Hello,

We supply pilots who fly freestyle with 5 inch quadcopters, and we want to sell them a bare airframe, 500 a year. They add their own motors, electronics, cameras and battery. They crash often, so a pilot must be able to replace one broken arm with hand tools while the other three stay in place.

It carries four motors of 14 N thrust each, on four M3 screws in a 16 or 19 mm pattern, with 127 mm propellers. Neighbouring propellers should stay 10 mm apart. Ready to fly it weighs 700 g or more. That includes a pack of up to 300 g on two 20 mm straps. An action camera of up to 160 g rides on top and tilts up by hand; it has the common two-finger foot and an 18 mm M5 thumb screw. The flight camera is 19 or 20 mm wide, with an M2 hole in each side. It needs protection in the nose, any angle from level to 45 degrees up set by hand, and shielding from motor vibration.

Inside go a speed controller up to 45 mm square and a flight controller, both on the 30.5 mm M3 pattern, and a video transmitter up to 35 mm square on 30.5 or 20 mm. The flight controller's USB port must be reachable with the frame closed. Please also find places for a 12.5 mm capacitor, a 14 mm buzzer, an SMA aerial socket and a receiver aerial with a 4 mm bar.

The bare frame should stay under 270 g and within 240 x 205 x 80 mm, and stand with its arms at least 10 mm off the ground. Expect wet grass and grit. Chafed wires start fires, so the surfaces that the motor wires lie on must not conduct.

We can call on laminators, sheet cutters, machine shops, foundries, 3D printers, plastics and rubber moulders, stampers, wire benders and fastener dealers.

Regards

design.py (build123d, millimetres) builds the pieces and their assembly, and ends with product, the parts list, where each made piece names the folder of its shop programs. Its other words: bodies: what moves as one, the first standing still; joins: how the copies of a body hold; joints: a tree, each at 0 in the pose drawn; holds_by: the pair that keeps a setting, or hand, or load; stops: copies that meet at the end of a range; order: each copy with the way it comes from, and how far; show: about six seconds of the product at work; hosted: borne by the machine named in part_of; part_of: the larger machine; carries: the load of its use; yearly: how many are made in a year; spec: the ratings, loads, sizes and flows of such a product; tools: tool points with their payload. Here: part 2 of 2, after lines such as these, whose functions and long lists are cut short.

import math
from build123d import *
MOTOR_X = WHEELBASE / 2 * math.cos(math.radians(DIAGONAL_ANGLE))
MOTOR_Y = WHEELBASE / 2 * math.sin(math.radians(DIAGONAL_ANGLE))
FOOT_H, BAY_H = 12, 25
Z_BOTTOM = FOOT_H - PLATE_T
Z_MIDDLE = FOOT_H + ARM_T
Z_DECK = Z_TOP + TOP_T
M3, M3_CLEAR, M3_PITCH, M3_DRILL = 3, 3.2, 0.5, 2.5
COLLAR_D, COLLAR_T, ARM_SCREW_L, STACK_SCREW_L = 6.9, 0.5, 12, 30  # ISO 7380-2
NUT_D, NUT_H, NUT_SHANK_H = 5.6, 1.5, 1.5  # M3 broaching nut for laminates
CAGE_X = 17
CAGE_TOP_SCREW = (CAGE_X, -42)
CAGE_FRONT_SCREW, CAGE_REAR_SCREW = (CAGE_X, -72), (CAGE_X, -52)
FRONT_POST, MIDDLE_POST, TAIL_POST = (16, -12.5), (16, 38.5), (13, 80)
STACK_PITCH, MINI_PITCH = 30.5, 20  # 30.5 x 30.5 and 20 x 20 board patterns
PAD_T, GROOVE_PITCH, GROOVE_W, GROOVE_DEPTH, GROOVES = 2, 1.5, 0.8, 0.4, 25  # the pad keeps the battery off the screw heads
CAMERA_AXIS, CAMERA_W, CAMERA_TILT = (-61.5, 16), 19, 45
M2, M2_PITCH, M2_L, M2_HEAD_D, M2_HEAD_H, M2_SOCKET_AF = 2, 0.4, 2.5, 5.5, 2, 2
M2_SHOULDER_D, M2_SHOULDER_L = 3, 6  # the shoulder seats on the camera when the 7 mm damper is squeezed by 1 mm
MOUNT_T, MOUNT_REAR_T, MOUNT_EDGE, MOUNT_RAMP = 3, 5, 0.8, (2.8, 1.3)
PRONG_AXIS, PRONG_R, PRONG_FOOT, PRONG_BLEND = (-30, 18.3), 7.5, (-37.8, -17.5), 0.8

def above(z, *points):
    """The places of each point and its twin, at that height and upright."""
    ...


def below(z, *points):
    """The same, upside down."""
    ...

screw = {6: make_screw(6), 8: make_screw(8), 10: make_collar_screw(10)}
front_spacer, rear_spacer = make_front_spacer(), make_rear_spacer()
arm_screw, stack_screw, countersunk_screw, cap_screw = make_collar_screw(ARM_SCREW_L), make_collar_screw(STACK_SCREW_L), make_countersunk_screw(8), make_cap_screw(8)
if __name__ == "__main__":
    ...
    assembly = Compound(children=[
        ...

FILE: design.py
        *[place * screw[8] for place in below(Z_MIDDLE, TAIL_POST) + below(Z_BOTTOM, CAGE_REAR_SCREW)],  # Screw M3x8
        *[place * screw[8] for place in above(Z_DECK, MIDDLE_POST, TAIL_POST)],  # Screw M3x8
        *[place * front_spacer for place in above(Z_DECK, CAGE_TOP_SCREW)],  # Front spacer
        *[place * rear_spacer for place in above(Z_DECK, FRONT_POST)],  # Rear spacer
        *[place * screw[10] for place in above(Z_DECK + MOUNT_T, CAGE_TOP_SCREW)],  # Screw M3x10
        *[place * arm_screw for place in above(Z_DECK + MOUNT_REAR_T, FRONT_POST)],  # Arm screw
    ])

CARBON = {"material": "phenolic laminate", "finish": "#1e1e21 plastic"}
GLASS = {"material": "glass-epoxy laminate", "finish": "#1e1e21 plastic"}
YELLOW = "#f4fc00 plastic"
MOULDED = {"material": "TPU", "finish": YELLOW}
ANODISED = "#35363a anodised aluminium"
LOCKED = "with threadlocker patch"  # the frame shakes
DOWN, UPWARD = {"from": [0, 0, 1], "travel": 45}, {"from": [0, 0, -1], "travel": 45}
THRUST, BATTERY_KG, ACTION_CAMERA_KG = 14, 0.3, 0.16
FULL_THROTTLE = 4 * THRUST / 0.7  # m/s2 at a flying mass of 0.7 kg
TILT_AT = [CAMERA_AXIS[0], FOOT_H + CAMERA_AXIS[1]]
PIVOTS = {"right": ["Camera damper-1", "Camera screw-1"], "left": ["Camera damper-2", "Camera screw-2"]}
SLEEVED = {"Right side cover-1": (1, 3), "Left side cover-1": (2, 4), "Right flank cover-1": (3, 5), "Left flank cover-1": (4, 6), "Tail holder-1": (5, 6)}
MOTORS = {"Front arm-1": (MOTOR_X, -MOTOR_Y), "Front arm-2": (-MOTOR_X, -MOTOR_Y), "Rear arm-1": (MOTOR_X, MOTOR_Y), "Rear arm-2": (-MOTOR_X, MOTOR_Y)}


def made(names, **words):
    return {name: {"folder": name.lower().replace(" ", "_"), **words} for name in names}


def thread(male, d, pitch, start, end):
    return [{"male": male, "d": d, "pitch": pitch, "from": [0, 0, start], "to": [0, 0, end]}]


def copies(name, first, last):
    return [f"{name}-{number}" for number in range(first, last + 1)]


product = {
    "name": "Mark5 5 inch FPV drone frame",
    "yearly": 500,
    "part_of": "5 inch FPV quadcopter",
    "pieces": {
        **made(["Bottom plate", "Middle plate", "Top plate", "Arm key"], **CARBON),
        **made(["Front arm", "Rear arm"], **GLASS),
        **made(["Guard A", "Guard B", "Nose bumper", "Ring holder", "Camera mount", "Right side cover", "Left side cover",
                "Right flank cover", "Left flank cover", "Tail holder", "Aerial clip"], **MOULDED),
        **made(["Right cage plate", "Left cage plate"], material="aluminium 7075-T6", finish=ANODISED),
        **made(["Standoff", "Front spacer", "Rear spacer"], material="aluminium 6061-T6", finish=ANODISED),
        **made(["Battery pad"], material="rubber", finish="#343437 plastic"),
        **made(["Camera damper"], material="silicone", finish=YELLOW),
        "Press nut": {"bought": "knurled broaching nut M3 for laminate", "material": "steel", "finish": "zinc steel",
                      "threads": thread(False, M3, M3_PITCH, NUT_H, -NUT_SHANK_H)},
        "Insert": {"bought": "INSERT M3x4"},
        "Camera screw": {"bought": f"socket shoulder screw M2x{M2_L}, shoulder {M2_SHOULDER_D} x {M2_SHOULDER_L}", "material": "steel", "finish": "blackened steel",
                         "threads": thread(True, M2, M2_PITCH, -M2_SHOULDER_L, -M2_SHOULDER_L - M2_L), "hosted": True},  # they go into the flight camera
        **{name: {"bought": f"ISO7380-2 M3x{length} button head screw with collar, {LOCKED}", "material": "steel", "finish": "chrome",
                  "threads": thread(True, M3, M3_PITCH, 0, -length)}
           for name, length in (("Arm screw", ARM_SCREW_L), ("Stack screw", STACK_SCREW_L), ("Screw M3x10", 10))},  # the long ones stand 18 mm over their nuts as posts for the boards
        "Countersunk screw": {"bought": f"ISO10642 M3x8 {LOCKED}", "finish": "chrome"},
        "Cap screw": {"bought": f"ISO4762 M3x8 {LOCKED}", "finish": "chrome"},
        **{f"Screw M3x{length}": {"bought": f"ISO7380 M3x{length} {LOCKED}", "finish": "chrome"} for length in (6, 8)},
    },
    # The frame is sold bare: it has no drives, boards or cables. The buyer's motors turn about the four pad centres.
    # The buyer's action camera tilts between the prongs, on its own thumb screw: from level to 45 degrees over a 4S pack, and to 35 over a 6S pack,
    # with the pack strapped back against the tail holder.
    "bodies": {"frame": [], **{f"{side} camera pivot": pivot for side, pivot in PIVOTS.items()}},
    "joints": [{"name": f"{side} camera tilt", "type": "hinge", "on": "frame", "moves": f"{side} camera pivot", "at": [x, *TILT_AT], "axis": [-1, 0, 0],
                "range": [0, CAMERA_TILT], "holds_by": [PIVOTS[side][0], f"{side.title()} cage plate-1"]} for side, x in zip(PIVOTS, (CAGE_X, -CAGE_X))],
    "stops": [{"joint": f"{side} camera tilt", "at": end, "between": [pivot[0], f"{side.title()} cage plate-1"]}
              for side, pivot in PIVOTS.items() for end in (0, CAMERA_TILT)],
    "joins": [
        *[[screw_copy, damper_copy, "press"] for damper_copy, screw_copy in PIVOTS.values()],
        *[[nut, "Middle plate-1", "press"] for nut in copies("Press nut", 1, 10)],
        *[[insert_copy, "Ring holder-1", "press"] for insert_copy in copies("Insert", 1, 2)],  # heat-set: their knurls are melted in
        *[[spacer_copy, "Camera mount-1", "press"] for spacer_copy in copies("Front spacer", 1, 2) + copies("Rear spacer", 1, 2)],
        # The guards grip the pads by their own stretch, and the buyer's outer motor screws clamp them for flight.
        *[[guard_copy, arm_copy, "press"] for guard_copy, arm_copy in zip(("Guard A-1", "Guard B-1", "Guard B-2", "Guard A-2"), MOTORS)],
        *[[sleeved, f"Standoff-{number}", "press"] for sleeved, numbers in SLEEVED.items() for number in numbers],
        ["Battery pad-1", "Top plate-1", "glue"],  # self-adhesive
    ],
    "order": [
        {"put": ["Bottom plate-1"]},
        # The eight screws stand on their heads, threads up, and locate the arms and the middle deck; they are driven home once the deck lies on them.
        {"put": copies("Arm screw", 1, 4) + copies("Stack screw", 1, 4), **UPWARD},
        *[{"put": [arm_copy], **DOWN} for arm_copy in MOTORS],
        {"put": ["Arm key-1"], **DOWN},
        {"group": "middle deck", "steps": [
            {"put": ["Middle plate-1"]},
            {"put": copies("Press nut", 1, 10), **DOWN},
            {"put": copies("Standoff", 1, 6), **DOWN},
            {"put": copies("Countersunk screw", 1, 4) + copies("Screw M3x8", 1, 2), **UPWARD},
            {"put": ["Aerial clip-1"], **UPWARD},
            {"put": copies("Screw M3x6", 3, 4), **UPWARD},
        ]},
        {"put": ["@middle deck"], **DOWN},
        {"group": "rings", "steps": [{"put": ["Ring holder-1"]}, {"put": copies("Insert", 1, 2), **UPWARD}]},
        {"put": ["@rings"], **DOWN},
        {"put": copies("Screw M3x6", 1, 2), **UPWARD},
        *[{"group": f"{side} cage", "steps": [
            {"put": [f"{side.title()} cage plate-1"]},
            {"put": pivot[:1], "from": [-outward, 0, 0], "travel": 10},
            {"put": pivot[1:], "from": [outward, 0, 0], "travel": 15},
        ]} for (side, pivot), outward in zip(PIVOTS.items(), (1, -1))],
        {"put": ["@right cage"], **DOWN},
        {"put": ["@left cage"], **DOWN},
        {"put": copies("Screw M3x8", 3, 4), **UPWARD},
        {"put": ["Nose bumper-1"], "from": [0, -1, 0], "travel": 25},
        {"put": copies("Cap screw", 1, 2), **UPWARD},
        {"put": copies("Guard A", 1, 2) + copies("Guard B", 1, 2), **UPWARD},
        {"put": ["Right side cover-1", "Left side cover-1", "Tail holder-1"], **DOWN},
        {"put": ["Right flank cover-1", "Left flank cover-1"], **DOWN},
        {"put": ["Top plate-1"], **DOWN},
        {"group": "mount", "steps": [{"put": ["Camera mount-1"]}, {"put": copies("Front spacer", 1, 2) + copies("Rear spacer", 1, 2), **UPWARD}]},
        {"put": ["@mount"], **DOWN},
        {"put": copies("Screw M3x8", 5, 8) + copies("Screw M3x10", 1, 2) + copies("Arm screw", 5, 6), **DOWN},
        {"put": ["Battery pad-1"], **DOWN},
    ],
    "show": [{"move": {"right camera tilt": tilt, "left camera tilt": tilt}, "seconds": 2} for tilt in (CAMERA_TILT, CAMERA_TILT / 2, 0)],
    "tools": [
        {"on": "Battery pad-1", "at": [0, MIDDLE_POST[1], Z_DECK + PAD_T], "payload_kg": BATTERY_KG},
        {"on": "Camera mount-1", "at": [0, PRONG_AXIS[0], Z_DECK + PRONG_AXIS[1]], "payload_kg": ACTION_CAMERA_KG},
    ],
    "carries": [{"on": ["Battery pad-1"], "newtons": BATTERY_KG * FULL_THROTTLE}, {"on": ["Camera mount-1"], "newtons": ACTION_CAMERA_KG * FULL_THROTTLE}],
    "spec": {
        "size": [217, 182, 72],
        "grams": 260,
        "loads": [{"on": arm_copy, "newtons": THRUST, "way": [0, 0, 1], "at": [x, y, Z_MIDDLE]} for arm_copy, (x, y) in MOTORS.items()],  # full thrust
        "mates": [["Middle plate-1", f"holes {STACK_PITCH}"], ["Middle plate-1", f"holes {MINI_PITCH}"]],
    },
}
